Hello,

We supply small electronics laboratories and short-run makers of hybrid circuits. We need a manual ultrasonic wedge wire bonder for them: one operator at a bench, joining chip pads to packages with aluminium or gold wire of 18 to 75 µm. We expect to sell 300 a year.

The operator works by hand under a stereo microscope and must see where the tool will land before it goes down. Hand movement must be reduced at least 5:1, over a field at least 12 mm across. The tool must lift 11 mm clear for loading, and flat circuits must reach 125 mm behind the bond point. Bond force must be adjustable from 15 to 140 gf. People lean on these machines, so 10 N on the eyepieces may move the tool by 15 µm at most.

It must take standard wedges of 1.585 mm diameter and 19.05 mm length, wire fed at 30° or 45°, and both usual spools (bores 12.7 and 48.8 mm). Typical work is a 25.4 x 50.8 mm ceramic substrate. For gold it must be held and heated to 220 °C, with the operator's fingers kept off hot metal.

With its covers shut, the machine has a space 760 mm wide, 800 mm deep and 620 mm high. Two people must be able to lift it, so 40 kg complete is the limit. Supply is 230 V through an IEC 60320 C14 inlet, at most 300 VA. Rooms are clean and dry, at about 20 °C.

Technicians adjust and clean the force mechanism often, so they must reach it without tools. Mains parts must stay behind screws.

The maker is a general instrument firm with its own machining, sheet metal, electronics and assembly, and regular suppliers of castings, mouldings, springs, finishes and motion parts.

Regards

---

**What the bond asks for**

The lightest force, 15 gf, is 0.15 N, and the heaviest 1.4 N. Friction in the tool's guide must be small beside 0.15 N. The other load is the operator: 10 N on the eyepieces, with 15 µm allowed at the tool. At 300 machines a year, sand castings, machined parts and poured mouldings suit the volume.

**Lowering the wedge without friction**

A vertical ball slide is the obvious guide, but a drag of only 0.1 N would take two thirds of the lightest force. I choose a lever on two ball bearings. Their friction acts about 4.8 mm from the axis and the wedge is 158 mm away, so the wedge feels about a thirty-third of it.

The axis lies in the bond plane. Over the last millimetre the tip then wanders only 1²/(2 x 158) = 0.003 mm. With the axis at the horn's height, 16.5 mm up, it would scrub 16.5/158 = 0.1 mm. The 158 mm reach leaves 144 mm between the wedge and the frame's cheek.

**Height and force kept apart**

One motor-driven lever could set both height and force. But the motor's 0.3 N·m becomes 0.3 x 30/20 = 0.45 N·m through the belts. At a cam of 4.7 mm throw that is 96 N, or 96 x 86/158 = 52 N at the wedge, over 300 times the lightest force. So two levers share the shaft. A cam moves the height link, and the bond lever only rests on the link's levelling screw. When the wedge lands, the link runs on, the contact between them opens, and the force no longer depends on the motor.

The cam turns 130° between stops, 25° clear of both dead centres. Its stroke is 2 x 4.7 x cos 25° = 8.5 mm, which gives 8.5 x 158/86 = 15.6 mm at the wedge: 12.7 mm of lift and about 3 mm of overtravel. A position sensor driven by the link lets dials set the heights.

A moving coil 70 mm behind the pivot makes the force. At an estimated 6 N/A, 0.67 A gives 0.67 x 6 x 70/158 = 1.8 N. Two brass counterweights on a threaded rod set the resting force. The bond lever is one A356 sand casting, because hub, horn clamp, solenoid shelf and counterweight mount all branch from it. The link is milled 6061, and the cam is hardened O1 steel.

**Aiming finer than the hand**

Two micrometer screws of 0.5 mm pitch would need 24 turns to cross 12 mm, and both hands. Instead, an upright rod works as a lever under a mouse. Its fulcrum ball turns in a seat on the base, the table's ball is 11 mm higher and the mouse's ball 66 mm higher, which gives 6:1. The table's ±7 mm needs ±42 mm of hand and a tilt of atan(42/66) = 32.5°.

The upper two balls slide along the rod, so the ratio holds at every tilt. A mouse ball fixed to the rod would have to drop by about 10 mm at full tilt. The balls are phosphor bronze, lapped into stainless seats, because play in the lower two reaches the table almost undiminished. The rod is ground 42CrMo4 tube and carries the mouse's lead. The table glides on three ball pads, and crossed hardened rods between sprung rollers keep it from turning.

A cross-hair in the eyepiece would shift whenever the microscope is tilted. A spotlight fixed to the head marks the landing point on the work itself.

**A frame to lean on**

A solid aluminium base plate 25 mm thick would weigh 538 x 616 x 25 mm x 2.7 g/cm³ = 22 kg, over half the limit. The base is therefore an A356 tray with a 5 mm floor and 9 mm girders, 25 to 29 mm deep, between the head's seat and the ball pads. The head frame is a second casting, bolted and dowelled on. A slimmer rear frame carries the optics and door hinges. Casting asks for draft, root radii of 2 to 3 mm and raised pads, which keep most of the milling to small faces.

**Heat that stays under the work**

A 94 mm stainless hot plate sits on an aluminium block with a 150 W cartridge. The two store about 430 J/K, so 200 K of rise takes at least nine minutes. Ceramic spacers, a spun shield, a laminate cup and a guard ring stand between heat and hand.

The clamp's slide has to leave the hot zone. Its stalk is 1.5 x 2 mm and 18.5 mm long, so at 150 K it carries 17 W/mK x 3 mm²/18.5 mm x 150 K = 0.4 W. The clamp opens by pinching two knobs, which doesn't tip the holder.

**Covers that open where they should**

Thermoformed sheet would need every boss and rib bonded on, and injection tools of this size would stand idle most of the year. Deck, console, rear cover, front cover and doors are polyurethane poured in moulds, with 4 to 5 mm walls. Such parts vary in shrinkage, so the M4 screws of deck and console pass 5.5 mm holes under washers. The two head doors shut on magnets. Panels and most brackets are laser-cut sheet.

**Bought parts**

Microscope, lamps, gearmotor, belts, position sensor, dashpot, solenoids, piezo rings, bearings, transformer, temperature controller, switches and dials are bought. The dry, clean room suits an air dashpot.

**Order of assembly**

1. Ball pads, fulcrum with rod, guides and table carrier go on the base.
2. Transformer, boards, mains plate and console follow.
3. The head is built on the bench with cam, lever and actuator, then bolted down from below.
4. Feet, rear and front covers, optics and doors are fitted.
5. The deck slides in from the front; table, mouse and workholder finish the machine.

**Check against the brief**

- Reduction: met, 6:1 at every tilt.
- Field: met, 14 mm across; it is a circle, not a square.
- Lift: met, 158 x sin 4.6° = 12.7 mm.
- Reach: met for flat circuits, 144 mm. About 102 mm behind the bond point, anything over 4.5 mm above the bond plane meets the horn's clamp, and over 8 mm the front cover.
- Force: the upper end is met by calculation, 1.8 N against 1.4 N. The lower end depends on balance and is to be tested.
- Leaning: to be tested; I estimate about 10 µm.
- Landing point visible: met by the spotlight.
- Wedge, spools and feed angles: met by a 1.6 mm bore for the 1.585 mm wedge, a 13 mm O-ring and a 48.6 mm hub for the 12.7 and 48.8 mm spools, and the horn's two wire holes at 30° and 45°.
- Wire: the jaws open 0.15 mm, which leaves 0.075 mm around the thickest; bonding is to be tested over the range.
- Substrate: it fits the clamp, whose bars close on 25.4 mm and open 2.9 mm further. Reaching 220 °C and cool knobs are to be tested.
- Space: met, 686 mm wide and 710 mm deep. The spotlight reaches 544 mm and its lead about 560 mm. Open doors need some 70 mm more behind.
- Mass: met on estimate. The bare machine is budgeted at 31 kg, and the complete one may reach 35 kg; to be weighed.
- Supply: met on estimate, 1.1 A x 230 V = 253 VA, through a C14 inlet.
- Access: met for the levers, counterweights and contact, which both doors bare when they open 90° by hand. Screwed guards close the way down to the mains parts, which lie under screwed covers. The force coil and dashpot stand in these guards with only their tops bare. Cleaning and setting them without tools isn't shown and must be tried before release; if it fails, coil and dashpot need a mounting that lets them lift out by hand.
- Volume: the processes suit 300 a year; not costed.

I accept one weak spot. The manipulator has no hatch, so workholder, table, mouse and deck must come off to service it. Two more points stay open until the first machine runs. If power fails, the return spring must overcome the gearmotor's drag to lift the wedge, which needs a test. So does the generator's lock on the first horn.

design.py (build123d, millimetres) builds the pieces and their assembly, and ends with product, the parts list, where each made piece names the folder of its shop programs. Its other words: bodies: what moves as one, the first standing still; joins: how the copies of a body hold; joints: a tree, each at 0 in the pose drawn; stops: copies that meet at the end of a range; loops: pins that close a linkage; couples: gears, screws, belts and cables; followers: pushed along until they touch; springs: their two ends; cables: drawn only; order: each copy with the way it comes from, and how far; show: about six seconds of the product at work; pushed: stays until it is moved on; carries: the load of its use; yearly: how many are made in a year; spec: the ratings, loads, sizes and flows of such a product; turn: leaves its place by turning; drives: what moves each axis; tools: tool points with their payload; unit: two parts of one bought reducer or screw; harnesses: wires and cables with their ends, holds and runs, cut to length. Part 1 of 7:

FILE: design.py
"""Manual ultrasonic wedge wire bonder. +x points to the operator, +y to the operator's right."""
import functools
import math

from build123d import *


X, Y, Z = Vector(1, 0, 0), Vector(0, 1, 0), Vector(0, 0, 1)
ADD, CUT, KEEP = Mode.ADD, Mode.SUBTRACT, Mode.INTERSECT
SIDES = (-1, 1)
HERE, OVER = [Location()], Rot(180, 0, 0)


def seat(at, out=Z, across=None):
    """A place whose z axis points out of the work, as a screw's head does."""
    return Location(Plane(origin=at, z_dir=out, x_dir=across))


def raised(seats, by):
    return [s * Pos(0, 0, by) for s in seats]


def within(frames, seats):
    return [f * s for f in frames for s in seats]


def grid(us, vs):
    return [Pos(u, v, 0) for u in us for v in vs]


def polar(radius, degrees):
    return radius * math.cos(math.radians(degrees)), radius * math.sin(math.radians(degrees))


def radial(radius, degrees, z):
    return seat((*polar(radius, degrees), z), (*polar(1, degrees), 0), Z)


PITCH = {1.6: 0.35, 2: 0.4, 2.5: 0.45, 3: 0.5, 4: 0.7, 5: 0.8, 6: 1, 8: 1.25}
CLEAR = {2: 2.4, 3: 3.4, 4: 4.5, 5: 5.5, 6: 6.6, 8: 9}
DRAFT = 1
WALL = 4
SEAM = 0.8
PRESS, BONDED = 0.02, 0.03  # a dowel's hole is reamed under size, a seat for retaining compound over size
ROOT_R, STOCK = 3, 2.5

# Base; its datum lies on the floor under the wedge
FOOT_H, FLOOR_TOP, PAD_TOP, RIB_TOP, RIM_TOP, REAR_RIM_TOP = 22, 27, 30, 38, 62, 84
BASE_REAR, BASE_FRONT, BASE_HALF, BASE_WALL = -368, 170, 308, 7
RIB, RIB_Y, SIDE_RIBS, MIDDLE_RIBS = 5, 150, (-184, -60, 55), (-110, 120)
GIRDER, GIRDER_TOP, GIRDER_Y = 9, 56, 102  # a ladder of deep ribs ties the column to the table's ball pads
FEET = [seat((x, s * y, FOOT_H), -Z) for x, y in ((-345, 190), (110, 215)) for s in SIDES]
DECK_BOSS_Z, DECK_GRIP, BOLT_RECESS, BASE_BREAK = 36, 8, 12, 0.5
COVER_HOLE, COVER_RECESS, COVER_WASHER = 5.5, 11, (9, 4.3, 0.8)  # wide holes under washers take up the scatter in the shrinkage of deck and console
DECK_SEATS = [seat((x, s * y, DECK_BOSS_Z), -Z) for x, y in ((-110, 280), (75, 280), (140, 150), (-110, 150)) for s in SIDES]
REAR_PAD_X, REAR_SCREW_Z = -369, 76
REAR_SEATS = [seat((REAR_PAD_X, s * y, REAR_SCREW_Z), -X) for y in (120, 262) for s in SIDES]
REAR_HOLE, REAR_SLOT = 4.8, 1.5  # ISO 273 coarse; the inner holes centre the rear cover, and the outer ones are slotted for its shrinkage
MAINS = seat((REAR_PAD_X, 192, 112), -X, -Y)
MAINS_SCREWS = [Pos(s * 42, REAR_SCREW_Z - 112, 0) for s in SIDES]
FUSES, FUSE_HOLE, INLET, MAINS_STUD = [Pos(u, 0, 0) for u in (14, 34)], (12.7, 12), Pos(-22, 0, 0), Pos(0, -18, 0)
MAINS_HALF, MAINS_LOW, HOOD_TOP, HOOD_DEPTH = 52, -43, 28, 52
TERMINALS, TERMINAL_PITCH, TERMINAL_FOOT = seat((0, HOOD_TOP, -36), Y, X), 10, 4
TERMINAL_SCREWS = [TERMINALS * Pos(s * 25, 0, 0) for s in SIDES]
TRANSFORMER = Pos(-280, 215, PAD_TOP)
EARTH = [seat((-345, 168, RIB_TOP))]
BOARD_T, BOARD_Z, BOARD_R, BOARD_HOLE = 1.6, 44, 2, 3.2
LOGIC, LOGIC_SIZE, LOGIC_HOLES = Pos(-280, -148, BOARD_Z), (130, 170), grid((-60, 60), (-80, 0, 80))
GENERATOR, GENERATOR_SIZE, GENERATOR_HOLES = Pos(-271, 88, BOARD_Z), (110, 75), grid((-50, 50), (-32.5, 32.5))
TUNING_SCREW = GENERATOR * Pos(15.5, -29.5)

# Manipulator
TRAVEL, MOUSE_RATIO = 7, 6
ROD_D, ROD_Z, ROD_ROOT, CROSS, CROSS_H, CROSS_BORE = 8, 42.5, 12, 56, 14, 20
ROD_SEATS = [seat(way * CROSS / 2, way) for way in (X, -X, Y, -Y)]
BODY_Z, BODY_T, ROD_RELIEF = 55, 7.94, (20, 2.5)
GUIDE_AT, GUIDE_T, ROLLER_OFF, ROLLER_Z = 62, 5, 9.63, 9.5
BASE_GUIDES = [Rot(0, 0, a) * Pos(GUIDE_AT, 0, PAD_TOP) for a in (0, 180)]
BODY_GUIDES = [Rot(0, 0, a) * Pos(GUIDE_AT, 0, BODY_Z) * Rot(180, 0, 0) for a in (90, 270)]
GUIDES = BASE_GUIDES + BODY_GUIDES
GUIDE_SCREWS = [Pos(x, -13, 0) for x in (-14, 16)]
GUIDE_TAPS = [seat((x, y, 0), -Z) for x, y in ((-14, 27), (16, -3))]
ROLLERS = [Pos(0, s * ROLLER_OFF, ROLLER_Z) for s in SIDES]
ARM_PIVOT, ARM_SPRING, ARM_SPRING_L = Pos(-14, 14, GUIDE_T), seat((17, 15.5, 8.5), Y), 12.5
GUIDE_X, GUIDE_Y, LUG_TOP, ARM_T = (-20, 24), (-19, 33), 12, 3.9
SPRING_PIN = ARM_SPRING * Pos(0, 0, GUIDE_Y[1] - ARM_SPRING.position.Y)
X_STOP, Y_STOP = (-15.5, -17), (17, 15.5)
BALL_PADS = [Pos(x, y, 0) for x, y in ((75, 75), (-75, 75), (0, -128))]
BALL_PAD_Z, BALL_PAD_D, DISC_D, DISC_T, DISC_SEAT = 48, 15, 25, 3, (25.1, 2)
MOUSE_X, MOUSE_Y = 4, 222
FULCRUM_Z, BODY_BALL_Z = 46, 57
MOUSE_BALL_Z = FULCRUM_Z + MOUSE_RATIO * (BODY_BALL_Z - FULCRUM_Z)
SWIVELS = [Pos(MOUSE_X, MOUSE_Y, z) for z in (FULCRUM_Z, BODY_BALL_Z, MOUSE_BALL_Z)]
SWIVEL_D, SWIVEL_W, SWIVEL_BALL, SWIVEL_BALL_W, SEAT_MOUTH, SEAT_PLAY = 16, 5, 13, 10.8, 12.3, 0.01  # the sphere stays under the whole seat to 37 degrees of tilt
SWIVEL_LIP, BODY_SEAT = 14, BODY_BALL_Z - BODY_Z + SWIVEL_W / 2
MOUSE_ROD_D, MOUSE_ROD_BORE, MOUSE_ROD_Z, ROD_PLAY = 6, 2.95, (-5.5, 81), 0.01
# A dog-point screw keys the lowest and the top ball to the rod. Its shank stands in the gap of the seat, so the mouse can't spin; the keyway's end keeps the mouse on
SWIVEL_KEY, SWIVEL_KEY_L, SEAT_GAP, KEY_ROOM, SWIVEL_TURN = seat((0, 0, 0), -Y, X), 8, 5.4, 6.6, 9
KEYWAY_W, KEYWAY_FLOOR, MOUSE_LIFT = 2.1, 2, 12.5
KEYWAY = [(0, MOUSE_BALL_Z - FULCRUM_Z + z) for z in (-1, MOUSE_LIFT)]
SWIVEL_KEYS = [SWIVELS[k] * SWIVEL_KEY * Pos(0, 0, KEYWAY_FLOOR + play + SWIVEL_KEY_L) for k, play in ((0, 0), (2, 0.1))]
ROD_SLEEVE_L = 6
ROD_SLEEVES = [SWIVELS[0] * Pos(0, 0, z) for z in (MOUSE_ROD_Z[0], MOUSE_ROD_Z[1] - ROD_SLEEVE_L)]
BRIDGE, BRIDGE_T, BRIDGE_SCREWS = SWIVELS[0] * Pos(0, 0, SWIVEL_W / 2), 6.5, grid([0], (-24, 24))

# Table, deck and mouse
TABLE_D, TABLE_TOP, TABLE_T, TABLE_EDGE = 230, 121, 4.5, 0.6
PEDESTAL_D, PEDESTAL_BORE, PEDESTAL_H, PEDESTAL_TAP = 88, 50.8, TABLE_TOP - TABLE_T - BODY_Z - BODY_T, 14
TABLE_HOLES = grid((-26, 26), [38]) + grid((-4, 4), (-88, 88))
TABLE_BOLTS = [Pos(0, s * 32.5, 0) for s in SIDES]
PEDESTAL_BOLTS = [Pos(s * 32.5, 0, 0) for s in SIDES]
DECK_CROWN, DECK_R, DECK_LOW, DECK_WALL, DECK_HALF = 81, 2150, 42, 5, 343
MOUND_R, MOUND_TOP, MOUND_TAPER, COLLAR_R, TRAY_Z, DECK_BLEND, DECK_ROOT = 102, 114, 7, 98, 73, 2.5, 1.5
RAMP_TOP, RAMP_FLARE, RAMP_L, RAMP_NOSE = 111, 4, 216, 199
SIDE_SLOT, SLOT_FLOOR = ((-21, 24), (94, 105)), -87
PAD_D, PAD_Z, PAD_T, PAD_HOLE = 190, 82, 3.2, 53.2
MOUSE = Pos(MOUSE_X, MOUSE_Y, PAD_Z)
MOUSE_WALL, SOLE_T = 2.5, 4
SHELL_MAGNETS, SHELL_MAGNET = [Pos(x, y, SOLE_T + 1) for x, y in ((-50, 0), (48, 38), (48, -38))], (6, 3)  # the sole's three stand into the shell's bosses and place it
SOLE_SEAT = Pos(0, 0, MOUSE_BALL_Z - PAD_Z + SWIVEL_W / 2)
KEYS = [seat((-22, s * 11, 24)) for s in SIDES] + [seat((42, -10, 24), -Y, X)]
KEY_STROKE, HEIGHT_STROKE = 0.5, 2.5  # in manual mode the head follows the height key's travel
KEY_STROKES, KEY_HS = (KEY_STROKE, KEY_STROKE, HEIGHT_STROKE), (7, 7, 11)
# The buttons stay in the shell and only touch their plungers: two swing on pins between ribs, the third slides in a sleeve
BUTTON_AXIS, BUTTON_PIN_D, BUTTON_PIN_Y, BUTTON_LUG, BUTTON_EYE, BUTTON_PLAY, BUTTON_GAP = (12, 37), 2, (9, 25), (13, 19), 3.2, 0.25, 0.75
BUTTON_PINS = [seat((BUTTON_AXIS[0], s * BUTTON_PIN_Y[0], BUTTON_AXIS[1]), Y * s) for s in SIDES]
BUTTON_STOP, BUTTON_STOP_L = Pos(KEYS[2].position.X, -26.5, 13), 8

# Console and rear cover
HOUSING_TOP, HOUSING_HALF, HOUSING_REAR, BULGE_REAR, BULGE_HALF = 199, 321, -377, -426, 88
CONSOLE_SEAM_X, CONSOLE_SEAM_R, CONSOLE_X, CONSOLE_SEAT_Z, CONSOLE_GRIP, SILL_TOP = -208, 1277, -158, 66, 32, 88
CONSOLE_RIBS = [s * y for y in (160, 270) for s in SIDES]
CONSOLE_SEATS = [seat((x, s * y, CONSOLE_SEAT_Z), -Z) for x, y in ((SIDE_RIBS[0], GIRDER_Y), (-148, 280)) for s in SIDES]  # it stands on the base, so that the deck comes off by itself
PANEL_W, PANEL_H, PANEL_T, PANEL_SUNK, PANEL_YAW, PANEL_TILT = 212, 100, 1.9, 0.6, 8.3, 9.5
FASCIAS = [Pos(-152.5, s * 192, 141) * Rot(0, 0, -s * PANEL_YAW) * Rot(0, -PANEL_TILT, 0) * seat((0, 0, 0), X, Y) for s in SIDES]
PANELS = raised(FASCIAS, -PANEL_SUNK)
PANEL_STUDS = [Pos(u * 101, v * 45, 0) for u in SIDES for v in SIDES]
PANEL_EARTH = Pos(-90, -32, 0)
LEFT_DIALS = [Pos(76 - 36 * k, v, 0) for v in (5, -27) for k in range(4)] + [Pos(-68, -27, 0), Pos(-62, 25, 0)]
RIGHT_DIALS = [Pos(83, 4, 0)]
LEFT_PADDLES = [Pos(76 - 40 * k, 34, 0) for k in range(3)]
RIGHT_PADDLES = [Pos(-12, 10, 0), Pos(-12, -26, 0), Pos(83, -32, 0)]
PADDLE_AXIS, PADDLE_THROW = seat((0, 0, 0), X), 36
LAMPS = [Pos(u, v, 0) for u, v in ((-52, 3), (-50, -12), (-22, 34))]
POWER_SWITCH, CONTROLLER = Pos(-89, 26, 0) * Rot(0, 0, 90), Pos(-62, 25, 0)
DIALS = within(PANELS[:1], LEFT_DIALS) + within(PANELS[1:], RIGHT_DIALS)
PADDLES = within(PANELS[:1], LEFT_PADDLES) + within(PANELS[1:], RIGHT_PADDLES)
EARTH_STUDS = [MAINS * MAINS_STUD * OVER, *within(PANELS, [PANEL_EARTH * Pos(0, 0, -PANEL_T) * OVER])]
SOCKETS = [seat((CONSOLE_X, y, 110), X, Y) for y in (-32, 0, 32)]
HEATER_HOLE, HEATER_PINS, HEATER_KEY = (19, 18), [Pos(*polar(4.75, -90 * k)) for k in range(4)], (3, 8.2)  # pins: live, earth, neutral, spare
BARRIERS, BARRIER_H = within(SOCKETS[1:2], grid((-19.5, 19.5), [0])), 10.5  # walls between the heater's tags and the low-voltage sockets
TIE_BRIDGE = seat((CONSOLE_X - WALL, 14, 86), -X, Y)

# Head frame
FRAME_REAR, FRAME_FRONT, FRAME_FOOT, FRAME_TOP, FRAME_HALF = -287, -125, 60, 408, 45
WEB, CHEEK_Y, RELIEF_Y, NOSE_X, CATCH_X = (22, 28), -37, 36, -112, -132
FRAME_PARTING, NOSE_Z, CATCH_TOP, CHEEK_LOW = sum(WEB) / 2, (301, 330), 360, 203
FRAME_SEATS = [seat((x, y, FRAME_FOOT), -Z) for x in (-272, -184) for y in (-30, 30)]
FRAME_DOWELS = [Pos(x, 0, FRAME_FOOT) for x in (-272, -184)]
BOND_Z, PIVOT_X, RESET_ANGLE = 218, -158, 4.6
PIVOT = Pos(PIVOT_X, 0, BOND_Z)
LEVER = PIVOT * Rot(0, -RESET_ANGLE, 0)
SHAFT_D, BEARING_D, BEARING_W, SPACER, SPACER_DS = 6, 13, 5, 2, (7.8, 6.1)
BUSH_D, BUSH_END, SHAFT_END, SHAFT_LEAD = 8, -FRAME_HALF - 0.5, 1 - FRAME_HALF, (0.6, 1.5)  # a bush slides in the left cheek and takes up the stack's scatter
SLEEVE_WAIST, SPACER_FLANGE, CENTRING_STEP = 9.6, 12.6, 0.5  # they keep the shut-in sleeve and spacer within reach of the shaft's lead-in
SHAFT_WASHER = (7.8, 3.2, 2)
BEARING_SEAT = BEARING_D - 0.01  # N7, with retaining compound: a tighter seat would take up the thin rings' play
BEARING_LIP, LIP_T, SLIDING_SEAT, PRELOAD_L = 10, 2, BEARING_D + 0.01, 1
CAM_X, CAM_Z, CAM_R, CAM_THROW, CAM_Y, CAM_BOSS_Y = -190, 304, 26.3, 4.7, 38, 10
MOTOR_X, MOTOR_Z, MOTOR_Y = -241, 351, 29
MOTOR_SEATS = [seat((MOTOR_X, RELIEF_Y, MOTOR_Z + s * 13), Y) for s in SIDES]
PULLEY_Y, BELT_YS, BELT_D, CAM_PITCH_D, MOTOR_PITCH_D = 45, (51.5, 54.5), 2, 30, 20
CAM_T, PULLEY_W, SET_Z, SHAFT_FLAT, CAM_SCREW = 7, 12, 2.8, 2.5, Pos(-9, 0)
LINK_Y, LINK_FRONT, FINGER_X = (47, 59), 8, (17, 24)
ROLLER_X, ROLLER_R = -160, 8
# A pin in an arc slot keeps the cam 25 degrees off both dead centres, so the sensor's reading rises all the way
CAM_START = math.degrees(math.acos(((CAM_R + ROLLER_R) ** 2 - (ROLLER_X - CAM_X) ** 2 - CAM_THROW ** 2) / (2 * CAM_THROW * (ROLLER_X - CAM_X))))
CAM_MIDDLE, CAM_SWING, CAM_STOP_R, CAM_SLOT = Pos(*polar(-CAM_THROW, CAM_START)), 130, 13, 4.2
CAM_STOP = seat((CAM_X, RELIEF_Y, CAM_Z - CAM_STOP_R), Y)
FOLLOWER_WAY, FOLLOWER_WAY_W, FOLLOWER_WAY_Y = [(ROLLER_X + x, CAM_Z) for x in (0, 8.6)], 13, RELIEF_Y - 2  # room for the roller's screw
SENSOR_X, SENSOR_Y, SENSOR_Z, SENSOR_D = -262, 65, 374, 20
YOKE_L, YOKE_SLOT, YOKE_NECK, CLAMP_SLIT = 18, 3.05, (5.5, (-9, -5)), 1.5
CORE_AT, CORE_L = 120.5, 20  # the core works 8 to either side of the sensor's middle
SENSOR = Pos(-281, SENSOR_Y, SENSOR_Z)
SENSOR_SEATS = [seat((0, FRAME_HALF - SENSOR_Y, z), Y) for z in (-24, -34)]
SENSOR_PINCH = [seat((-4, 10, 19), Y)]
SPRING_X, SPRING_Y, SPRING_Z, POST_EYE, EYE_D, RETURN_D, RETURN_WIRE = -216, 37.5, 364, 9.5, 1.6, 6, 0.8
FINGER_SEATS = [seat((LINK_FRONT, 53, z), X) for z in (49, 58)]
ACTUATOR = Pos(-228.3, 0, 164)
SHELF_SEATS = [seat((x, WEB[0], -16), Y) for x in (-16, 16)]
GUIDE_D, GUIDE_BORE = 3, 3.03  # one pin, pressed into the pot, centres magnet, pole and coil
SHELF_T, POT_FLOOR, POT_SCREWS = 7, 5, [seat((x, 0, 0), -Z) for x in (-17, 17)]
DASHPOT = Pos(14.5, -33, 0)
LIFTER_X, LIFTER_T, LIFTER_GRIP = -153, 3.42, Pos(68, 0, 0)
TOOL_LIFTER, CLAMP_LIFTER = seat((LIFTER_X, -48, 288), -Y, X), seat((LIFTER_X, -60, 254), -Y, X)
TOOL_LIFT, CLAMP_LIFT, LIFTER_STOP = 5.8, 13, -13
LIFTER_PIN = Pos(-42.5, 14, 0)
COIL_Z, COIL_DS, COIL_H, FORMER_CUP, FORMER_NECK, LEAD_SLOT = 11, (24, 27), 19, 19.5, 23, 3.175
NECK_X, NECK_Z, NECK_D = -122, 309, 13
LAMP_WAY, LAMP_PLUG, NECK_ROOT, NECK_STUD = Pos(NECK_X, 29, NOSE_Z[1]), seat((NECK_X, 32, 368), Z, Y), FRAME_HALF + 5, 14
THROAT_TOP, THROAT_T, THROAT_X, THROAT_HALF, TRUNK_X, EARTH_X, COAX_X = HOUSING_TOP - WALL - 0.5, 3, (-353, -184), 70, -303, -325, -262
THROAT_SEATS = [seat((FRAME_REAR, s * y, 182), -X) for s in SIDES for y in (13, 37)]

# Rear frame, bars and doors
SPINE_HALF, SPINE_PARTING, SPINE_REAR, SPINE_LOW, SPINE_TOP, RAIL = 11, -3, -363, 207, 495, 11
SPINE_SEATS = [seat((x, 0, FRAME_TOP)) for x in (-208, -226)]
SPINE_REAR_SEATS = [seat((FRAME_REAR, 5.5, z), -X) for z in (270, 355)]
BOARD_RAIL_W, BOARD_RAIL_T, BOARD_RAILS, RAIL_HOLES = 20, 6, grid((-40, 40), [0]), grid([0], (-38, 38))
DRIVER, DRIVER_SIZE, DRIVER_HOLES = seat((-288, -SPINE_HALF - BOARD_RAIL_T, 451.5), -Y, X), (100, 86), within(BOARD_RAILS, RAIL_HOLES)
POSTS, POST_STUD = [Pos(x, 0, SPINE_TOP) for x in (-236, -344)], 10
BAR_D, BAR_Y, BAR_Z, BAR_REAR, BAR_FLAT = 25.4, 24, 426, -193, 11.7
BAR_FLAT_END, BAR_SLOT, BAR_SLOT_W, BAR_SLOT_FLOOR, BAR_WASHER = -118, ((-169, 0), (-128, 0)), 13, 6, 1.6
BAR_SEATS = [seat((x, s * (BAR_Y + BAR_SLOT_FLOOR), BAR_Z), Y * s) for s, x in ((-1, -160), (1, -142))]
HINGE_X, HINGE_Y, HINGE_T, DOOR_SWING = -422, 20, 2.28, 90
HINGE_PLATES = [Pos(HINGE_X, 0, SPINE_LOW), Pos(HINGE_X, 0, SPINE_TOP - RAIL) * Rot(180, 0, 0)]
HINGE_SEATS = [seat((65, s * 5.5, 0), -Z) for s in SIDES]
HINGE_LEVELS = (SPINE_LOW, SPINE_TOP - RAIL + HINGE_T)
HINGE_PINS = [Pos(HINGE_X, s * HINGE_Y, z) for z in HINGE_LEVELS for s in SIDES]
DOOR_STOP_Y, HINGE_HEX, HINGE_STUD = 74, 7.938, 6.5
STRAP_STUDS, DOOR_EARTHS = [seat((20, -70 * s, 0), -Z) for s in SIDES], [seat((-350, 55 * s, 503), -Z) for s in SIDES]
HEAD_HALF, HEAD_LOW, HEAD_EDGE, HEAD_CROWN, HEAD_STEP_X = 102, 226, 508, 516, -386
BACK_HALF, BACK_LOW, BACK_EDGE, BACK_CROWN, BACK_X = 90, 201, 497, 505, -436
FACE_X, FACE_EDGE_X, BAND_X, HEAD_SEAM_X, HEAD_SEAM_R = -103, -116, -102, -136, 370
SHEET, CATCH_Y, CATCH_Z, STRAP_Z = 1.9, 88, 346, 465
CATCH_SEATS = [seat((CATCH_X, s * 20, CATCH_Z), X) for s in SIDES]
STRAP_SEATS = [seat((FRAME_FRONT, s * 5.5, STRAP_Z), X) for s in SIDES]
FACE_SEATS = [seat((x, s * y, z), -X) for x, y, z in ((CATCH_X, 77, 245), (FRAME_FRONT + SHEET, 70, STRAP_Z)) for s in SIDES]
FACE_SEATS[:2] = raised(FACE_SEATS[:2], -SHEET)
MAGNETS = [seat((-150, s * CATCH_Y, CATCH_Z), Y * s) for s in SIDES]
JACKS, JACK_WALL = [seat((FACE_X - 0.4, s * 10.5, 395), X) for s in SIDES], 3.8
LIP, LIP_T = 4, 2.5
BADGES, BADGE_L, BADGE_T = [seat((-194, s * HEAD_HALF, 472), Y * s, X * -s) for s in SIDES], 80, 1.52
CLIPS, LVDT_PLUG = [seat((-307, 0, z), Y, Z) for z in (245, 325)], seat((FRAME_REAR - 5.5, 26, 385), -Z, Y)
P_CLIP, P_CLIP_HOLE, P_CLIP_D, P_CLIP_T = Pos(-222, 30, FRAME_TOP), Pos(0, 8), 3.2, 0.5
EARTH_SEATS = [seat((-322, 0, 241), Y), seat((-228, WEB[1], 298), Y)]

# Bond lever; its datum is the pivot, with the wedge's tip on the x axis
REACH, HORN_Z, WEDGE_D, WEDGE_L = -PIVOT_X, 16.5, 1.585, 19.05
HUB_Y, ARM_Y, LEVER_PARTING = (CHEEK_Y + SPACER, WEB[0] - SPACER), (-22, -14), -18
HUB_SLEEVE = HUB_Y[1] - HUB_Y[0] - 2 * BEARING_W  # the shaft's screws clamp bush, spacers, inner rings and this sleeve against the right cheek
HUB_LINER = (BEARING_SEAT - 0.03, BEARING_LIP, HUB_SLEEVE - PRELOAD_L)  # bonded in the hub's straight bore, as a shoulder for the right bearing and the wave spring
BARREL_X, BARREL_D, PIEZO_D, PIEZO_T, ELECTRODE_T, MASS_L, MASS_DS = 39, 16, 13, 2.3, 0.3, 10, (12.5, 5.1)
HORN = seat((BARREL_X, 0, HORN_Z), X, Z)
# The transducer is two wavelengths long at 60 kHz: one node lies in the piezo stack, the next at the flange that the barrel holds
HORN_STEM, HORN_WAIST, HORN_NODE, NODE_D, BARREL_BORE = -14, ((6.5, 6), (5, 9.5), (5, 13.5), (6.5, 15)), (15.5, 17.5), 14.4, 13.6
STACK, STACK_WAY = seat((BARREL_X + HORN_STEM, 0, HORN_Z), -X, Z), ([seat((13, 0, HORN_Z), X)], 14, 20)
STACK_L = 4 * (PIEZO_T + ELECTRODE_T)
HORN_PINCH = [seat((x, 13, 30)) for x in (44, 52)]
CONTACT, CONTACT_R, CONTACT_TIP, CONTACT_CROWN = seat((10, 10, 52), X), 1.5, 4, 6
CONTACT_AT = (LEVER * CONTACT * Pos(0, 0, CONTACT_TIP - CONTACT_CROWN)).position + X * CONTACT_CROWN
LEVELLER, LEVELLER_L, LEVELLER_POINT, KEY_FLATS = seat((0, CONTACT_AT.Y, CONTACT_AT.Z - BOND_Z), X), 20, (2.3, 4), (2, 2.5)
FEED_TAIL, SHELF_Z = (41, 47), (54, 60)
WEIGHT_ROD, WEIGHT_D, WEIGHT_L = seat((-38, 0, 39), -X), 24, 14
WEIGHTS = [WEIGHT_ROD * Pos(0, 0, 4 + k * WEIGHT_L) for k in range(2)]  # locked against each other; with the force coil's standing current they are set to leave about 20 gf on the wedge, and under 10 at the end of their rod
LEVER_TAIL, LEVER_TAIL_Y = ((-106, -54), (8, 58)), -25
LEAD_CLIP, COAX_CLIP, COAX_CLIP_D = Pos(6, -4, SHELF_Z[1]), seat((7, 16, 34), Y, X), 1.8
FORCE_BALL, PEG, PEG_L, PEG_THREAD = Pos(-70, 0, 7), seat((-55, ARM_Y[1], 14), -Y), 40, ARM_Y[1] - ARM_Y[0]
FEED_X, FEED_Z, FEED_Y, FEED_T, FEED_STROKE = 114, 39, -25, 3.9, 3.2
FEED_PIVOT, REEL = seat((FEED_X, FEED_Y, FEED_Z), -Y, X), seat((FEED_X, -8, FEED_Z), Y)
REEL_RING, REEL_GROOVE = (10, 1.5), (8, 10)  # an O-ring grips the spool's bore
SOLENOIDS = [Pos(x, FEED_Y - 2, SHELF_Z[1]) for x in (-22, -6)]
FEED_SPRING, FEED_SPRING_D, FEED_WIRE = Pos(2.5, FEED_Y - 2, 24), 3.8, 0.35
FEED_PIN = FEED_SPRING * Pos(0, 0, FEED_TAIL[1] - FEED_SPRING.position.Z)
CLAMP_X, CLAMP_Z, CLAMP_ARM_Y, CLAMP_BORE = 166, 26, (-11.5, -8.5), 3.175
CLAMP = Pos(CLAMP_X, 0, CLAMP_Z)
PIVOT_SPRING_D, PIVOT_WIRE, PIVOT_SPRING_L, PIVOT_POCKET, ADJUSTER_LOCK = 4.3, 0.35, 4.5, (4.6, 3), radial(0, 0, 3)
BUSH_FLANGE, ADJUSTER_RELIEF = 1, 2  # they leave the clamp 1 of side adjustment either way
CLAMP_COIL, CLAMP_STUD, CLAMP_PIN, CLAMP_PIN_D = (-18.5, -17.5), (-13.5, -17.5), (-14, -6), 2.5
JAW_T, WEDGE_FLAT, FEED_ANGLES = 4, 0.67, (30, 45)
JAW_OPENING, JAW_SPARE, JAW_RELIEF = 0.15, 0.1, 0.2  # the tips meet before the plunger bottoms, so the spring bears on any wire
JAW_TIP, JAW_HOLES, PIVOT_THREAD, SIDE_ADJUSTER, FORCE_NUT = (1.5, -20.3), (1.6, 2.2), (14.5, 22.5), (17, 8, 3), (5, 2, 2)
PLUNGER_THREAD = (11, 18)  # the moving jaw is screwed on the plunger and locked by a nut
HORN_TOOL, TOOL_BORE, HORN_WAY_D, HORN_NECK = REACH - BARREL_X, 1.6, 1.5, ((6, 25), (5, 26), (5, 31), (6, 32))
HORN_WAYS = [seat((-HORN_Z, 0, HORN_TOOL), Vector(polar(1, feed)[1], 0, -polar(1, feed)[0])) for feed in FEED_ANGLES]

# Two-inch spool holder
SPOOL, SPOOL_T, SPOOL_COVER_D, SPOOL_BORE = Pos(-58, 0, 294), 2.66, 76.2, 48.8
SPOOL_SEATS = [seat((BAND_X, s * 36, 322), X) for s in SIDES]
SEAT_SCREWS = [seat((0, s * 16, 0), -Z) for s in SIDES]
SPOOL_WALL, SPOOL_LEG, FEED_TUBE_D, FEED_TUBE_Z = 1.52, 36, 4, (-40, 45)  # the tube brings the wire down past the half-inch spool's cone
SLEEVE_BORE, SLEEVE_SPIGOT, SLEEVE_PLAY = 69.85, (42, 46), 0.28

# Heated workholder; its datum is the top of the hot plate, which is set so that the work lies in the bond plane
STAGE, SUBSTRATE, DIE = Pos(0, 0, BOND_Z - 1), (25.4, 50.8, 0.6), (6, 6, 0.4)
STAND, STAND_D, STAND_T, STAND_BORE, SPIGOT_D, SPIGOT_PITCH, SPIGOT_TOP, SPIGOT_RELIEF = Pos(0, 0, TABLE_TOP), 95, 10, 16, 30, 1.5, 38, (27.6, 4)
PLATE_D, PLATE_T, SHIELD_D, SHIELD_T, SHIELD_TOP, CUP_D, CUP_H, COLUMN_D, COLUMN_H = 94, 9.5, 118, 1.52, -5, 100, 23, 63, 30
HEATER_D, HEATER_T, STANDOFF, STANDOFF_D = 86, 12, 5, 8
HEATER_LOW = -PLATE_T - HEATER_T
SHIELD_LOW, SHIELD_LAND = HEATER_LOW - STANDOFF - SHIELD_T, SHIELD_D / 2 - SHIELD_T - 0.06
CUP = STAGE * Pos(0, 0, SHIELD_LOW - CUP_H)
COLUMN_LOCK, COLUMN_SEATS = radial(COLUMN_D / 2, 50, 6 - COLUMN_H), grid([0], (-24, 24))
CUP_FLOOR, CUP_POCKET, SHIELD_WINDOW, CUP_FLAT = 5, ((-39, 43), (-18, 18)), ((-20, 42), (-18, 18)), -46.5
PROBE_GLAND, GLAND = (seat((CUP_FLAT, s * 9.5, 12), -X, Y) for s in SIDES)
HEATER_SEATS = [seat((*polar(36, 45 + 90 * k), HEATER_LOW), -Z) for k in range(4)]
PLATE_SEATS = [seat((*polar(34, 60 + 120 * k), -PLATE_T), -Z) for k in range(3)]
HOT_WASHER, PLATE_SPRING_H, HEATER_SPRING_H = 0.8, 0.7, 1.15  # wide washers spread the load, and conical ones take up the growth of the hot stack
HEATER_GRIP, LEAD_BAY = 20, ((24, 39), (-12, 12), (HEATER_LOW, -PLATE_T - 2))
CARTRIDGE, CARTRIDGE_SIZE, PROBE, PROBE_SIZE = seat((LEAD_BAY[0][0], 0, -15.5), X, Y), (6.35, 50.8), seat((LEAD_BAY[0][0], -7, -15.5), X, Y), (3, 20)
HEATER_SET = [seat((17, s.position.Y, HEATER_LOW), -Z) for s in (CARTRIDGE, PROBE)]
THERMOSTAT, HEATER_EARTH, SHIELD_STUD = seat((8, 8, HEATER_LOW), -Z, -X), seat((-10, -9, HEATER_LOW), -Z), seat((-28, -11, SHIELD_LOW), -Z)
GUARD_DS, GUARD_ZS, GUARD_GAP, GUARD_SPACER = (148, 134.1), (-28, -3), 15, 8
GUARD_SEATS = [radial(0, 20 + 80 * k, -14) for k in range(5)]
WORK_BAR, WORK_BEVEL, SLIDE_X, SLIDE_NECK, SLIDE_FLANGE, SLIDE_PLAY = (10, 50, 2.5), 1.8, (13, 71.5), 6, (10, 3), 0.1
SLIDE_STALK, YOKE_W = ((46, 64.5), (-0.75, 0.75), (-6, -4)), 4  # the thin stalk keeps the plate's heat from the thumb lever
WORK_X = (SUBSTRATE[0] + WORK_BAR[0]) / 2
WORK_STOP, WORK_JAW, STOP_HOLES = Rot(0, 0, 180) * Pos(WORK_X, 0, 0), Pos(WORK_X, 0, SLIDE_PLAY / 2), grid([0], (-18, 18))
JAW_PLACES = within([WORK_JAW], grid(range(0, 25, 6), [0]))
THUMB_PIN_L = 10  # its ends lie sunk in the lever
THUMB_X, THUMB_Z, THUMB_ARM, THUMB_W, THUMB_SWING, THUMB_FORK, THUMB_HOOD = 68, -16, 11, 12, 15, -11, (75, 2)
THUMB_PIVOT, THUMB_PIN = (seat((THUMB_X, 0, z), Y, X) for z in (THUMB_Z, THUMB_Z + THUMB_ARM))
THUMB_KNOB, THUMB_T, THUMB_SPRING_D, THUMB_WIRE, THUMB_SPRING_L = Pos(84, 0, -15.5), 4, 7.2, 0.6, 14.5
THUMB_SPRING, THUMB_SEATS = THUMB_KNOB * Pos(0, 0, -THUMB_T - THUMB_SPRING_L), [radial(0, 9 * s, -21) for s in SIDES]
THUMB_STANDOFF, THUMB_TAP, THUMB_TAB, CARTRIDGE_CAP = 3, 7, 2, 4
FINGER_KNOB = THUMB_SPRING * Pos(0, 0, -THUMB_TAB) * OVER  # the clamp is opened by a pinch, which does not tip the holder
HEATER_BOOT, PROBE_PLUG_L, GLAND_L, FLEX_D, PROBE_LEAD_D = seat((0, 18, 22), Y, X), 22, 22, 5.7, 2.2

# Optics
SCOPE_TILT, SPOT_TILT, SPOT_LEAN = 30, 20, 2.3
SCOPE = Pos(0, 0, BOND_Z + 2) * Rot(0, SCOPE_TILT, 0)
TRUNNION, TRUNNION_L, EAR_T = seat((-5, -BAR_Y - BAR_FLAT, BAR_Z), -Y, X), 49.3, 18
TILT = TRUNNION * Pos(0, 0, TRUNNION_L)
PINION, ZOOM = seat((-64, -106, 160), -Y), Pos(-29, 0, 241)
OCULARS, OBJECTIVES = [Pos(44, s * 32, 223) * Rot(0, 33, 0) for s in SIDES], [seat((0, s * 12, 106), -Z) for s in SIDES]
TILT_RANGE, TILT_STOP, FOCUS, FOCUS_Y, FOCUS_BACK = (-12, 3), 12.5, 10, -80, -88
RING_Z, POD_Z, POD_SEAM_Z = 167, 180, 193
BAR_PINCH, BAR_SLIT, SCOPE_BAR_END, TRUNNION_D, TRUNNION_PAD = [seat((7.5, 0, 6))], 1.2, 14, 12, 22
TRUNNION_PIN, TILT_LOCK, TILT_TAP = seat((0, 0, -BAR_FLAT), Y), seat((0, 0, TRUNNION_L - 4), Y), 16
SPOT_BAR_END, SPOT_BAR_TAP, SPOT_ARM_T, SPOT_TOP, PLUG_L = -13, (6, 13), 10, 344, 19
SPOT = Pos(0, 0, BOND_Z) * Rot(-SPOT_TILT, 0, 0) * Rot(0, -SPOT_LEAN, 0)
SPOT_SEATS = [seat((0, -15.5, h), -Y) for h in (234, 246)]
SPOT_ARM = Pos(SPOT_BAR_END, BAR_Y, BAR_Z)
SPOT_ARM_HOLES = within([SPOT_ARM.inverse() * SPOT], within(SPOT_SEATS, [OVER]))
NECK_BEND_Y, NECK_R, NECK_TURN, NECK_END = 180, 68, 140, 48
NECK_WAY = Vector(*polar(1, 90 - NECK_TURN), 0)
NECK_TIP = Vector(NECK_X + NECK_R, NECK_BEND_Y, NECK_Z) + Vector(*polar(NECK_R, 180 - NECK_TURN), 0) + NECK_WAY * NECK_END
LAMP = seat(NECK_TIP + NECK_WAY * 23 + Z * 8, Vector(-0.22, -0.76, -0.6))


# Features
def block(xs, ys, zs, mode=ADD, at=HERE):
    with Locations(*within(at, [Pos(sum(xs) / 2, sum(ys) / 2, sum(zs) / 2)])):
        Box(*(abs(b - a) for a, b in (xs, ys, zs)), mode=mode)


def rounds(seats, d, z0, z1, mode=ADD):
    with Locations(*raised(seats, (z0 + z1) / 2)):
        Cylinder(d / 2, abs(z1 - z0), mode=mode)


def cones(seats, d0, d1, z0, z1, mode=ADD):
    with Locations(*raised(seats, (z0 + z1) / 2)):
        Cone(d0 / 2, d1 / 2, z1 - z0, mode=mode)


def bores(seats, d, z0, z1):
    rounds(seats, d, z0, z1, CUT)


def taps(seats, d, depth):
    """Blind tapped holes, drilled three pitches past the thread."""
    bores(seats, d, -depth, 0.5)
    bores(seats, round(d - PITCH[d], 1), -depth - 3 * PITCH[d], -depth)


def countersinks(seats, d, depth):
    bores(seats, CLEAR[d], -depth, 0)
    cones(seats, d, 2.24 * d, -0.62 * d, 0, CUT)


def across(x, z):
    """An axis along y through x and z; heights along it are values of y."""
    return [seat((x, 0, z), Y, X)]


def outline(*corners):
    """A closed sketch through (u, v) or (u, v, corner radius)."""
    with BuildSketch(mode=Mode.PRIVATE) as sketch:
        Polygon(*[c[:2] for c in corners], align=None)
        for c in corners:
            if len(c) > 2 and c[2] > 0:
                fillet(sketch.vertices().sort_by_distance((*c[:2], 0))[0], c[2])
    return sketch.sketch


def arcs(*points, curve=ThreePointArc):
    """A closed sketch of three-point curves: corner, a point on the way, corner, and so on."""
    corners = points[::2]
    with BuildSketch(mode=Mode.PRIVATE) as sketch:
        with BuildLine():
            for a, m, b in zip(corners, points[1::2], corners[1:] + corners[:1]):
                if m:
                    curve(a[:2], m, b[:2])
                else:
                    Line(a[:2], b[:2])
        make_face()
        for c in corners:
            if len(c) > 2 and c[2] > 0:
                fillet(sketch.vertices().sort_by_distance((*c[:2], 0))[0], c[2])
    return sketch.sketch


def oblong(us, vs, r=0):
    return outline((us[0], vs[0], r), (us[1], vs[0], r), (us[1], vs[1], r), (us[0], vs[1], r))


def slot(a, b, width):
    with BuildSketch(mode=Mode.PRIVATE) as sketch:
        SlotCenterPoint(((a[0] + b[0]) / 2, (a[1] + b[1]) / 2), b, width)
    return sketch.sketch


def flatted(d, over_flat):
    """A circle with a flat, which keeps a part from turning in its panel."""
    v = over_flat - d / 2
    u = math.sqrt(d ** 2 / 4 - v ** 2)
    return arcs((-u, v), (0, -d / 2), (u, v), None)


def mirrored(*half):
    """Points on the +v side, followed by their mirror images."""
    return (*half, *(p and (p[0], -p[1], *p[2:]) for p in reversed(half)))


def prism(sketch, plane, a, b, taper=0):
    """The sketch on the plane, drawn from height a to b, narrowing toward b."""
    face = sketch.face() if sketch.face().normal_at().Z > 0 else -sketch.face()
    solid = Solid.extrude_taper(face, Z * abs(b - a), taper) if taper else Solid.extrude(face, Z * abs(b - a))
    return plane.offset(a) * (solid if solid.center().Z * (b - a) > 0 else solid.mirror(Plane.XY))


def plan(sketch, z0, z1, mode=ADD, taper=0):
    add(prism(sketch, Plane.XY, z0, z1, taper), mode=mode)


def side(sketch, y0, y1, mode=ADD, taper=0):
    add(prism(sketch, Plane.XZ, -y0, -y1, taper), mode=mode)


def front(sketch, x0, x1, mode=ADD, taper=0):
    add(prism(sketch, Plane.YZ, x0, x1, taper), mode=mode)


def turned(*profile, mode=ADD):
    revolve(Plane.XZ * outline(*profile), Axis.Z, mode=mode)


def hexagon(flats):
    return outline(*(polar(flats / math.sqrt(3), 60 * k) for k in range(6)))


def flutes(d, count, width, z0, z1):
    bores([Pos(*polar(d / 2 + width / 4, 360 * (k + 0.5) / count)) for k in range(count)], width, z0, z1)


def barbs(half, wall):
    """The two catches of a snap-in part, behind a wall."""
    front(outline((-half - 0.5, -wall), (half + 0.5, -wall), (half - 0.3, -wall - 3), (0.3 - half, -wall - 3)), -1, 1)


def tags(seats, width, z0, z1):
    """The flat terminals of an electric part."""
    block((-0.25, 0.25), (-width / 2, width / 2), (z0, z1), at=seats)


def seats_for(seats, d, depth):
    """Bored seats with a lead-in."""
    bores(seats, d, -depth, 0)
    cones(seats, d, d + 0.6, -0.3, 0, CUT)


def drafted(sketch, parting, *ends):
    """A cast shape along y, which narrows both ways from its parting."""
    for y in ends:
        side(sketch, parting, y, taper=DRAFT)


def well(sketch, mouth, floor):
    """A cast pocket along y."""
    room = prism(sketch, Plane.XZ, -mouth, -floor, 1.5 * DRAFT)
    add(room.fillet(ROOT_R, room.edges().group_by(Axis.Y)[-1 if floor > mouth else 0]), mode=CUT)


def boss(x, z, d, root, top):
    cones([seat((x, root, z), Y * (top - root))], d, d - 2 * abs(top - root) * math.tan(math.radians(DRAFT)), 0, abs(top - root))


def boss_root(x, z, d, y, s):
    """The fillet round a cast boss, where it leaves a wall at y toward that side."""
    toe = d / 2 + ROOT_R + 0.5
    add(seat((x, y, z), Y * s) * Solid.revolve(Plane.XZ * outline((0, -1), (toe, -1), (toe, 0), (d / 2, 0, ROOT_R), (d / 2 - 1, 2 * ROOT_R), (0, 2 * ROOT_R)).face(), 360, Axis.Z))


def drilled(blind, *plain):
    """The holes of a casting, from tables of seats, diameter and depth."""
    for seats, d, depth in blind:
        taps(seats, d, depth)
    for seats, d, depth in sum(plain, ()):
        bores(seats, d, -depth, 0)


# Base and manipulator
def base_outline(inset):
    return outline(*mirrored((BASE_REAR + inset, 287 - inset, 16 - inset), (-168, BASE_HALF - inset, 300), (105, BASE_HALF - inset, 40), (BASE_FRONT - inset, 230, 40)))


def underside(seats):
    return [seat((s.position.X, s.position.Y, FOOT_H), -Z) for s in seats]


BASE_BOARDS = within([LOGIC], LOGIC_HOLES) + within([GENERATOR], GENERATOR_HOLES)
BASE_BRIDGE, BASE_STOP = raised(within([BRIDGE], BRIDGE_SCREWS), -BRIDGE_T), [Pos(*X_STOP, 33)]
BASE_PADS = ((FRAME_SEATS, 20), (FRAME_DOWELS, 14), (BASE_BOARDS, 7), (EARTH, 12), (raised(BALL_PADS, BALL_PAD_Z), 23), (BASE_BRIDGE, 10), (BASE_STOP, 10), (CONSOLE_SEATS, 15))
REAR_PADS, GUIDE_PAD = REAR_SEATS + within([MAINS], MAINS_SCREWS), ((-22, 26), (-21, 35))
UNDER_DECK, UNDER_FRAME, UNDER_CONSOLE, UNDER_TAPS = map(underside, (DECK_SEATS, FRAME_SEATS, CONSOLE_SEATS, [*FEET, TRANSFORMER]))
# Seats, diameter and depth of the base's blind threads, through threads, fits and plain holes
BASE_TAPS = ((BASE_BOARDS, 3, 8), (EARTH + BASE_BRIDGE, 4, 9))
BASE_THREADS = ((REAR_SEATS, 4, 14), (within([MAINS], MAINS_SCREWS), 3, 14), (within(BASE_GUIDES, GUIDE_SCREWS), 4, 9), (UNDER_TAPS, 6, 9))
BASE_FITS = ((FRAME_DOWELS, 5 - PRESS, 10), (BASE_STOP, 4 - PRESS, 12), (raised(BALL_PADS, BALL_PAD_Z), BALL_PAD_D + BONDED, 9))
BASE_HOLES = ((UNDER_DECK, COVER_HOLE, 18), (UNDER_DECK, COVER_RECESS, DECK_BOSS_Z - FOOT_H - DECK_GRIP), (within(raised(DECK_SEATS, -3), [OVER]), 15.5, 3),
              (UNDER_FRAME, CLEAR[6], 39), (UNDER_FRAME, BOLT_RECESS, 10),
              (UNDER_CONSOLE, COVER_HOLE, CONSOLE_SEAT_Z - FOOT_H + 1), (UNDER_CONSOLE, COVER_RECESS, CONSOLE_SEAT_Z - FOOT_H - CONSOLE_GRIP))
# The machine is lifted by its underside, so the recesses and large threads there are chamfered
BASE_MOUTHS = ((UNDER_DECK, COVER_RECESS), (UNDER_CONSOLE, COVER_RECESS), (UNDER_FRAME, BOLT_RECESS), (UNDER_TAPS, 6))

def base_casting(stock=0):
    """The ribbed tray, with so much stock on its pads. Its inside is."""
    def bosses(seats, d, top):
        root, lean = d / 2 + 0.03 * (top - FLOOR_TOP), 0.03 * stock
        shape = Solid.revolve(Plane.XZ * outline((0, FOOT_H + 1), (root + 4, FOOT_H + 1), (root + 4, FLOOR_TOP), (root, FLOOR_TOP, ROOT_R), (d / 2 - lean, top + stock), (0, top + stock)).face(), 360, Axis.Z)
        return [Pos(s.position.X, s.position.Y) * shape for s in seats]

    def bays(xs, ys, rib=RIB):
        return [oblong((x0 + rib / 2, x1 - rib / 2), (y0 + rib / 2, y1 - rib / 2), 6) for x0, x1 in zip(xs, xs[1:]) for y0, y1 in zip(ys, ys[1:])]

    def inside_rim(bay):
        with BuildSketch(mode=Mode.PRIVATE) as well:
            add(bay)
            add(base_outline(BASE_WALL - 1.5), mode=KEEP)
            if corners := well.vertices(Select.LAST).filter_by(lambda v: v.distance_to(bay.wire()) < 1e-4):
                fillet(corners, 8)
        return well.sketch

    def pocket(sketch, top):
        room = prism(sketch, Plane.XY, top, FLOOR_TOP, 1.5 * DRAFT)
        return room.fillet(ROOT_R, room.edges().group_by(Axis.Z)[0])

    with BuildPart(mode=Mode.PRIVATE) as pad:
        plan(oblong(*((a - 4, b + 4) for a, b in GUIDE_PAD), 10), FOOT_H + 1 - PAD_TOP, FLOOR_TOP - PAD_TOP)
        plan(oblong(*GUIDE_PAD, 6), FLOOR_TOP - PAD_TOP, 6, taper=10)
        fillet(pad.edges(Select.LAST).group_by(Axis.Z)[0], 2.2)
        split(bisect_by=Plane.XY.offset(stock), keep=Keep.BOTTOM)
    far, spine = 400, FRAME_SEATS[1].position.Y
    wells = [b for ys in ((-far, -RIB_Y), (RIB_Y, far)) for b in bays((-far, *SIDE_RIBS, far), ys)] + bays((*MIDDLE_RIBS, far), (-RIB_Y, RIB_Y)) + bays((-far, MIDDLE_RIBS[0]), (-RIB_Y, -spine, spine, RIB_Y))
    with BuildPart(mode=Mode.PRIVATE) as ribs:
        plan(base_outline(BASE_WALL / 2), FOOT_H + 1, RIB_TOP)
        add([pocket(well, RIB_TOP) for well in wells], mode=CUT)
    beam, rung = SIDE_RIBS[0], MIDDLE_RIBS[0]
    fields = (((-far, beam), (-far, -spine, spine, far)), ((beam, rung), (-GIRDER_Y, -spine, spine, GIRDER_Y)), ((rung, far), (-GIRDER_Y, GIRDER_Y)),
              ((beam, far), (-far, -GIRDER_Y)), ((beam, far), (GIRDER_Y, far)))
    with BuildPart(mode=Mode.PRIVATE) as girders:
        plan(base_outline(BASE_WALL / 2), FOOT_H + 1, GIRDER_TOP)
        add([pocket(inside_rim(well), GIRDER_TOP) for xs, ys in fields for well in bays(xs, ys, GIRDER)], mode=CUT)
        side(outline((-105, GIRDER_TOP), (-101, BODY_Z - 3), (75, BODY_Z - 3), (BASE_FRONT, RIB_TOP + 2), (BASE_FRONT, GIRDER_TOP)), -far, far, CUT)
    with BuildPart(mode=Mode.PRIVATE) as casting:
        plan(base_outline(0), FOOT_H, REAR_RIM_TOP, taper=DRAFT)
        add(pocket(base_outline(BASE_WALL - 1), REAR_RIM_TOP), mode=CUT)
        side(outline((-260, REAR_RIM_TOP + 1), (-235, REAR_RIM_TOP + 1), (-212, RIM_TOP, 10), (200, RIM_TOP), (200, REAR_RIM_TOP + 1)), -320, 320, CUT)
        add([ribs.part, girders.part])
        tail = FRAME_DOWELS[0].position.X
        side(outline((tail - 8, FOOT_H + 1), (tail - 8, FLOOR_TOP), (tail - 4.5, FLOOR_TOP, ROOT_R), (tail - 3.5, GIRDER_TOP),
                     (tail + 3.5, GIRDER_TOP), (tail + 4.5, FLOOR_TOP, ROOT_R), (tail + 8, FLOOR_TOP), (tail + 8, FOOT_H + 1)), -spine, spine)
        add([boss for seats, d in BASE_PADS for boss in bosses(seats, d, seats[0].position.Z)])
        add([boss.split(Plane.XY.offset(RIB_TOP + 1), Keep.BOTTOM) for boss in bosses(DECK_SEATS, 21, RIB_TOP + 2)])
        cones(FEET, 15, 24, FOOT_H - PAD_TOP, FOOT_H - FLOOR_TOP)
        add([guide * pad.part for guide in BASE_GUIDES])
        cones([TRANSFORMER], 112, 100, FLOOR_TOP - PAD_TOP, 0)
        lug = prism(outline(*mirrored((-6, 7, 3), (0.5, 7, 3), (2, 13), (6, 13), (9, 7, 2.5), (13.5, 7, 2.5))), Plane.XY, FOOT_H, REAR_RIM_TOP, DRAFT)
        add([Pos(REAR_PAD_X, s.position.Y) * lug for s in REAR_PADS])
    return casting.part


def make_base():
    with BuildPart() as base:
        add(base_casting())
        split(bisect_by=Plane.YZ.offset(REAR_PAD_X))
        drilled(BASE_TAPS, BASE_THREADS, BASE_FITS, BASE_HOLES)
        for seats, d in BASE_MOUTHS:
            cones(seats, d, d + 2 * BASE_BREAK, -BASE_BREAK, 0, CUT)
    return base.part


KEY_POCKET = slot((0, 0), (0, -10), KEY_ROOM)


def make_fulcrum_bridge():
    with BuildPart() as bridge:
        plan(oblong((-11, 11), (-30, 30), 5), -BRIDGE_T, 0)
        seats_for(HERE, SWIVEL_D + BONDED, SWIVEL_W)
        bores(HERE, SWIVEL_LIP, -BRIDGE_T, 0)
        plan(KEY_POCKET, -BRIDGE_T, 0, CUT)
        bores(BRIDGE_SCREWS, CLEAR[4], -BRIDGE_T, 0)
    return bridge.part


def make_guide_block():
    with BuildPart() as guide:
        plan(oblong(GUIDE_X, GUIDE_Y, 3), 0, GUIDE_T)
        plan(oblong((13, 21), (ARM_SPRING.position.Y + ARM_SPRING_L, GUIDE_Y[1])), GUIDE_T, LUG_TOP)
        rounds(ROLLERS[:1], 9, -5, -1)
        rounds(ROLLERS[:1], 6.5, -1, 0)
        bores(ROLLERS[:1] + [ARM_PIVOT] + GUIDE_TAPS, 4, -10, 0)
        bores(GUIDE_SCREWS, CLEAR[4], 0, GUIDE_T)
        bores([SPRING_PIN], 3, -6, 0)
    return guide.part


def make_roller_arm():
    with BuildPart() as arm:
        plan(outline((-19, 9, 3), (-5, 5, 3), (5, 5, 3), (11, 11, 5), (21, 11), (21, 17), (-5, 17, 8), (-19, 20, 3)), GUIDE_T, GUIDE_T + ARM_T)
        block((13.5, 21), (11, 17), (GUIDE_T, LUG_TOP))
        rounds(ROLLERS[1:], 6.5, -1, 0)
        bores(ROLLERS[1:], 4, -5, 0)
        bores([ARM_PIVOT], 5, 0, 4)
        bores([ARM_SPRING], 5, 0, 3)
    return arm.part


def make_cross_block():
    with BuildPart() as cross:
        plan(oblong((-CROSS / 2, CROSS / 2), (-CROSS / 2, CROSS / 2), 3), -CROSS_H / 2, CROSS_H / 2)
        bores(HERE, CROSS_BORE, -CROSS_H, CROSS_H)
        seats_for(ROD_SEATS, ROD_D - PRESS, CROSS / 2)
        plan(slot((X_STOP[0] - TRAVEL + 0.5, X_STOP[1]), (X_STOP[0] + TRAVEL - 0.5, X_STOP[1]), 5), -CROSS_H, CROSS_H, CUT)
        plan(slot((Y_STOP[0], Y_STOP[1] - TRAVEL + 0.5), (Y_STOP[0], Y_STOP[1] + TRAVEL - 0.5), 5), -CROSS_H, CROSS_H, CUT)
    return cross.part


def make_manipulator_body():
    with BuildPart() as body:
        plan(outline((-30, -148, 15), (30, -148, 15), (50, -20, 60), (93, 55, 20), (93, 93, 15), (MOUSE_X + 34, 110, 15), (MOUSE_X + 18, MOUSE_Y + 18, 15),
                     (MOUSE_X - 18, MOUSE_Y + 18, 15), (MOUSE_X - 34, 110, 15), (-93, 93, 15), (-93, 55, 20), (-50, -20, 60)), 0, BODY_T)
        bores(BALL_PADS, DISC_SEAT[0], 0, DISC_SEAT[1])
        seats_for([seat((MOUSE_X, MOUSE_Y, 0), -Z)], SWIVEL_D + BONDED, BODY_SEAT)
        bores([Pos(MOUSE_X, MOUSE_Y)], SWIVEL_LIP, 0, BODY_T)
        bores([Pos(MOUSE_X, MOUSE_Y, BODY_T)], ROD_RELIEF[0], -ROD_RELIEF[1], 0)
        bores([Pos(*Y_STOP)], 4 - PRESS, 0, BODY_T)
        bores(raised(within(BODY_GUIDES, GUIDE_TAPS), -BODY_Z), CLEAR[4], 0, BODY_T)
        countersinks([s * Rot(180, 0, 0) for s in PEDESTAL_BOLTS], 5, BODY_T)
    return body.part


def make_glide_disc():
    with BuildPart() as disc:
        rounds(HERE, DISC_D, 0, DISC_T)
        chamfer(disc.edges().filter_by(GeomType.CIRCLE), 0.3)
    return disc.part


def make_pedestal():
    with BuildPart() as pedestal:
        rounds(HERE, PEDESTAL_D, 0, PEDESTAL_H)
        chamfer(pedestal.edges().filter_by(GeomType.CIRCLE), 0.5)
        bores(HERE, PEDESTAL_BORE, 0, PEDESTAL_H)
        taps(raised(TABLE_BOLTS, PEDESTAL_H) + within(PEDESTAL_BOLTS, [OVER]), 5, PEDESTAL_TAP)
    return pedestal.part


def make_table():
    with BuildPart() as table:
        rounds(HERE, TABLE_D, -TABLE_T, 0)
        chamfer(table.edges().filter_by(GeomType.CIRCLE), TABLE_EDGE)
        countersinks(TABLE_BOLTS, 5, TABLE_T)
        bores(TABLE_HOLES, 3.3, -TABLE_T, 0)
    return table.part


def make_mouse_rod():  # a tube, which takes the lead of the mouse's keys down past the fulcrum
    with BuildPart() as rod:
        rounds(HERE, MOUSE_ROD_D - ROD_PLAY, *MOUSE_ROD_Z)
        bores(HERE, MOUSE_ROD_BORE, *MOUSE_ROD_Z)
        foot, *_, head = rod.edges().filter_by(GeomType.CIRCLE).group_by(Axis.Z)
        chamfer(foot + head, 0.25)
        bores([SWIVEL_KEY], KEYWAY_W, KEYWAY_FLOOR, MOUSE_ROD_D)
        side(slot(*KEYWAY, KEYWAY_W), -KEYWAY_FLOOR, -MOUSE_ROD_D, CUT)
    return rod.part


def make_swivel_ball(keyed):
    with BuildPart() as ball:
        Sphere(SWIVEL_BALL / 2)
        rounds(HERE, SWIVEL_D, -SWIVEL_BALL_W / 2, SWIVEL_BALL_W / 2, KEEP)
        bores(HERE, MOUSE_ROD_D, -SWIVEL_BALL, SWIVEL_BALL)
        if keyed:
            bores([SWIVEL_KEY], 3, 0, SWIVEL_BALL)
    return ball.part
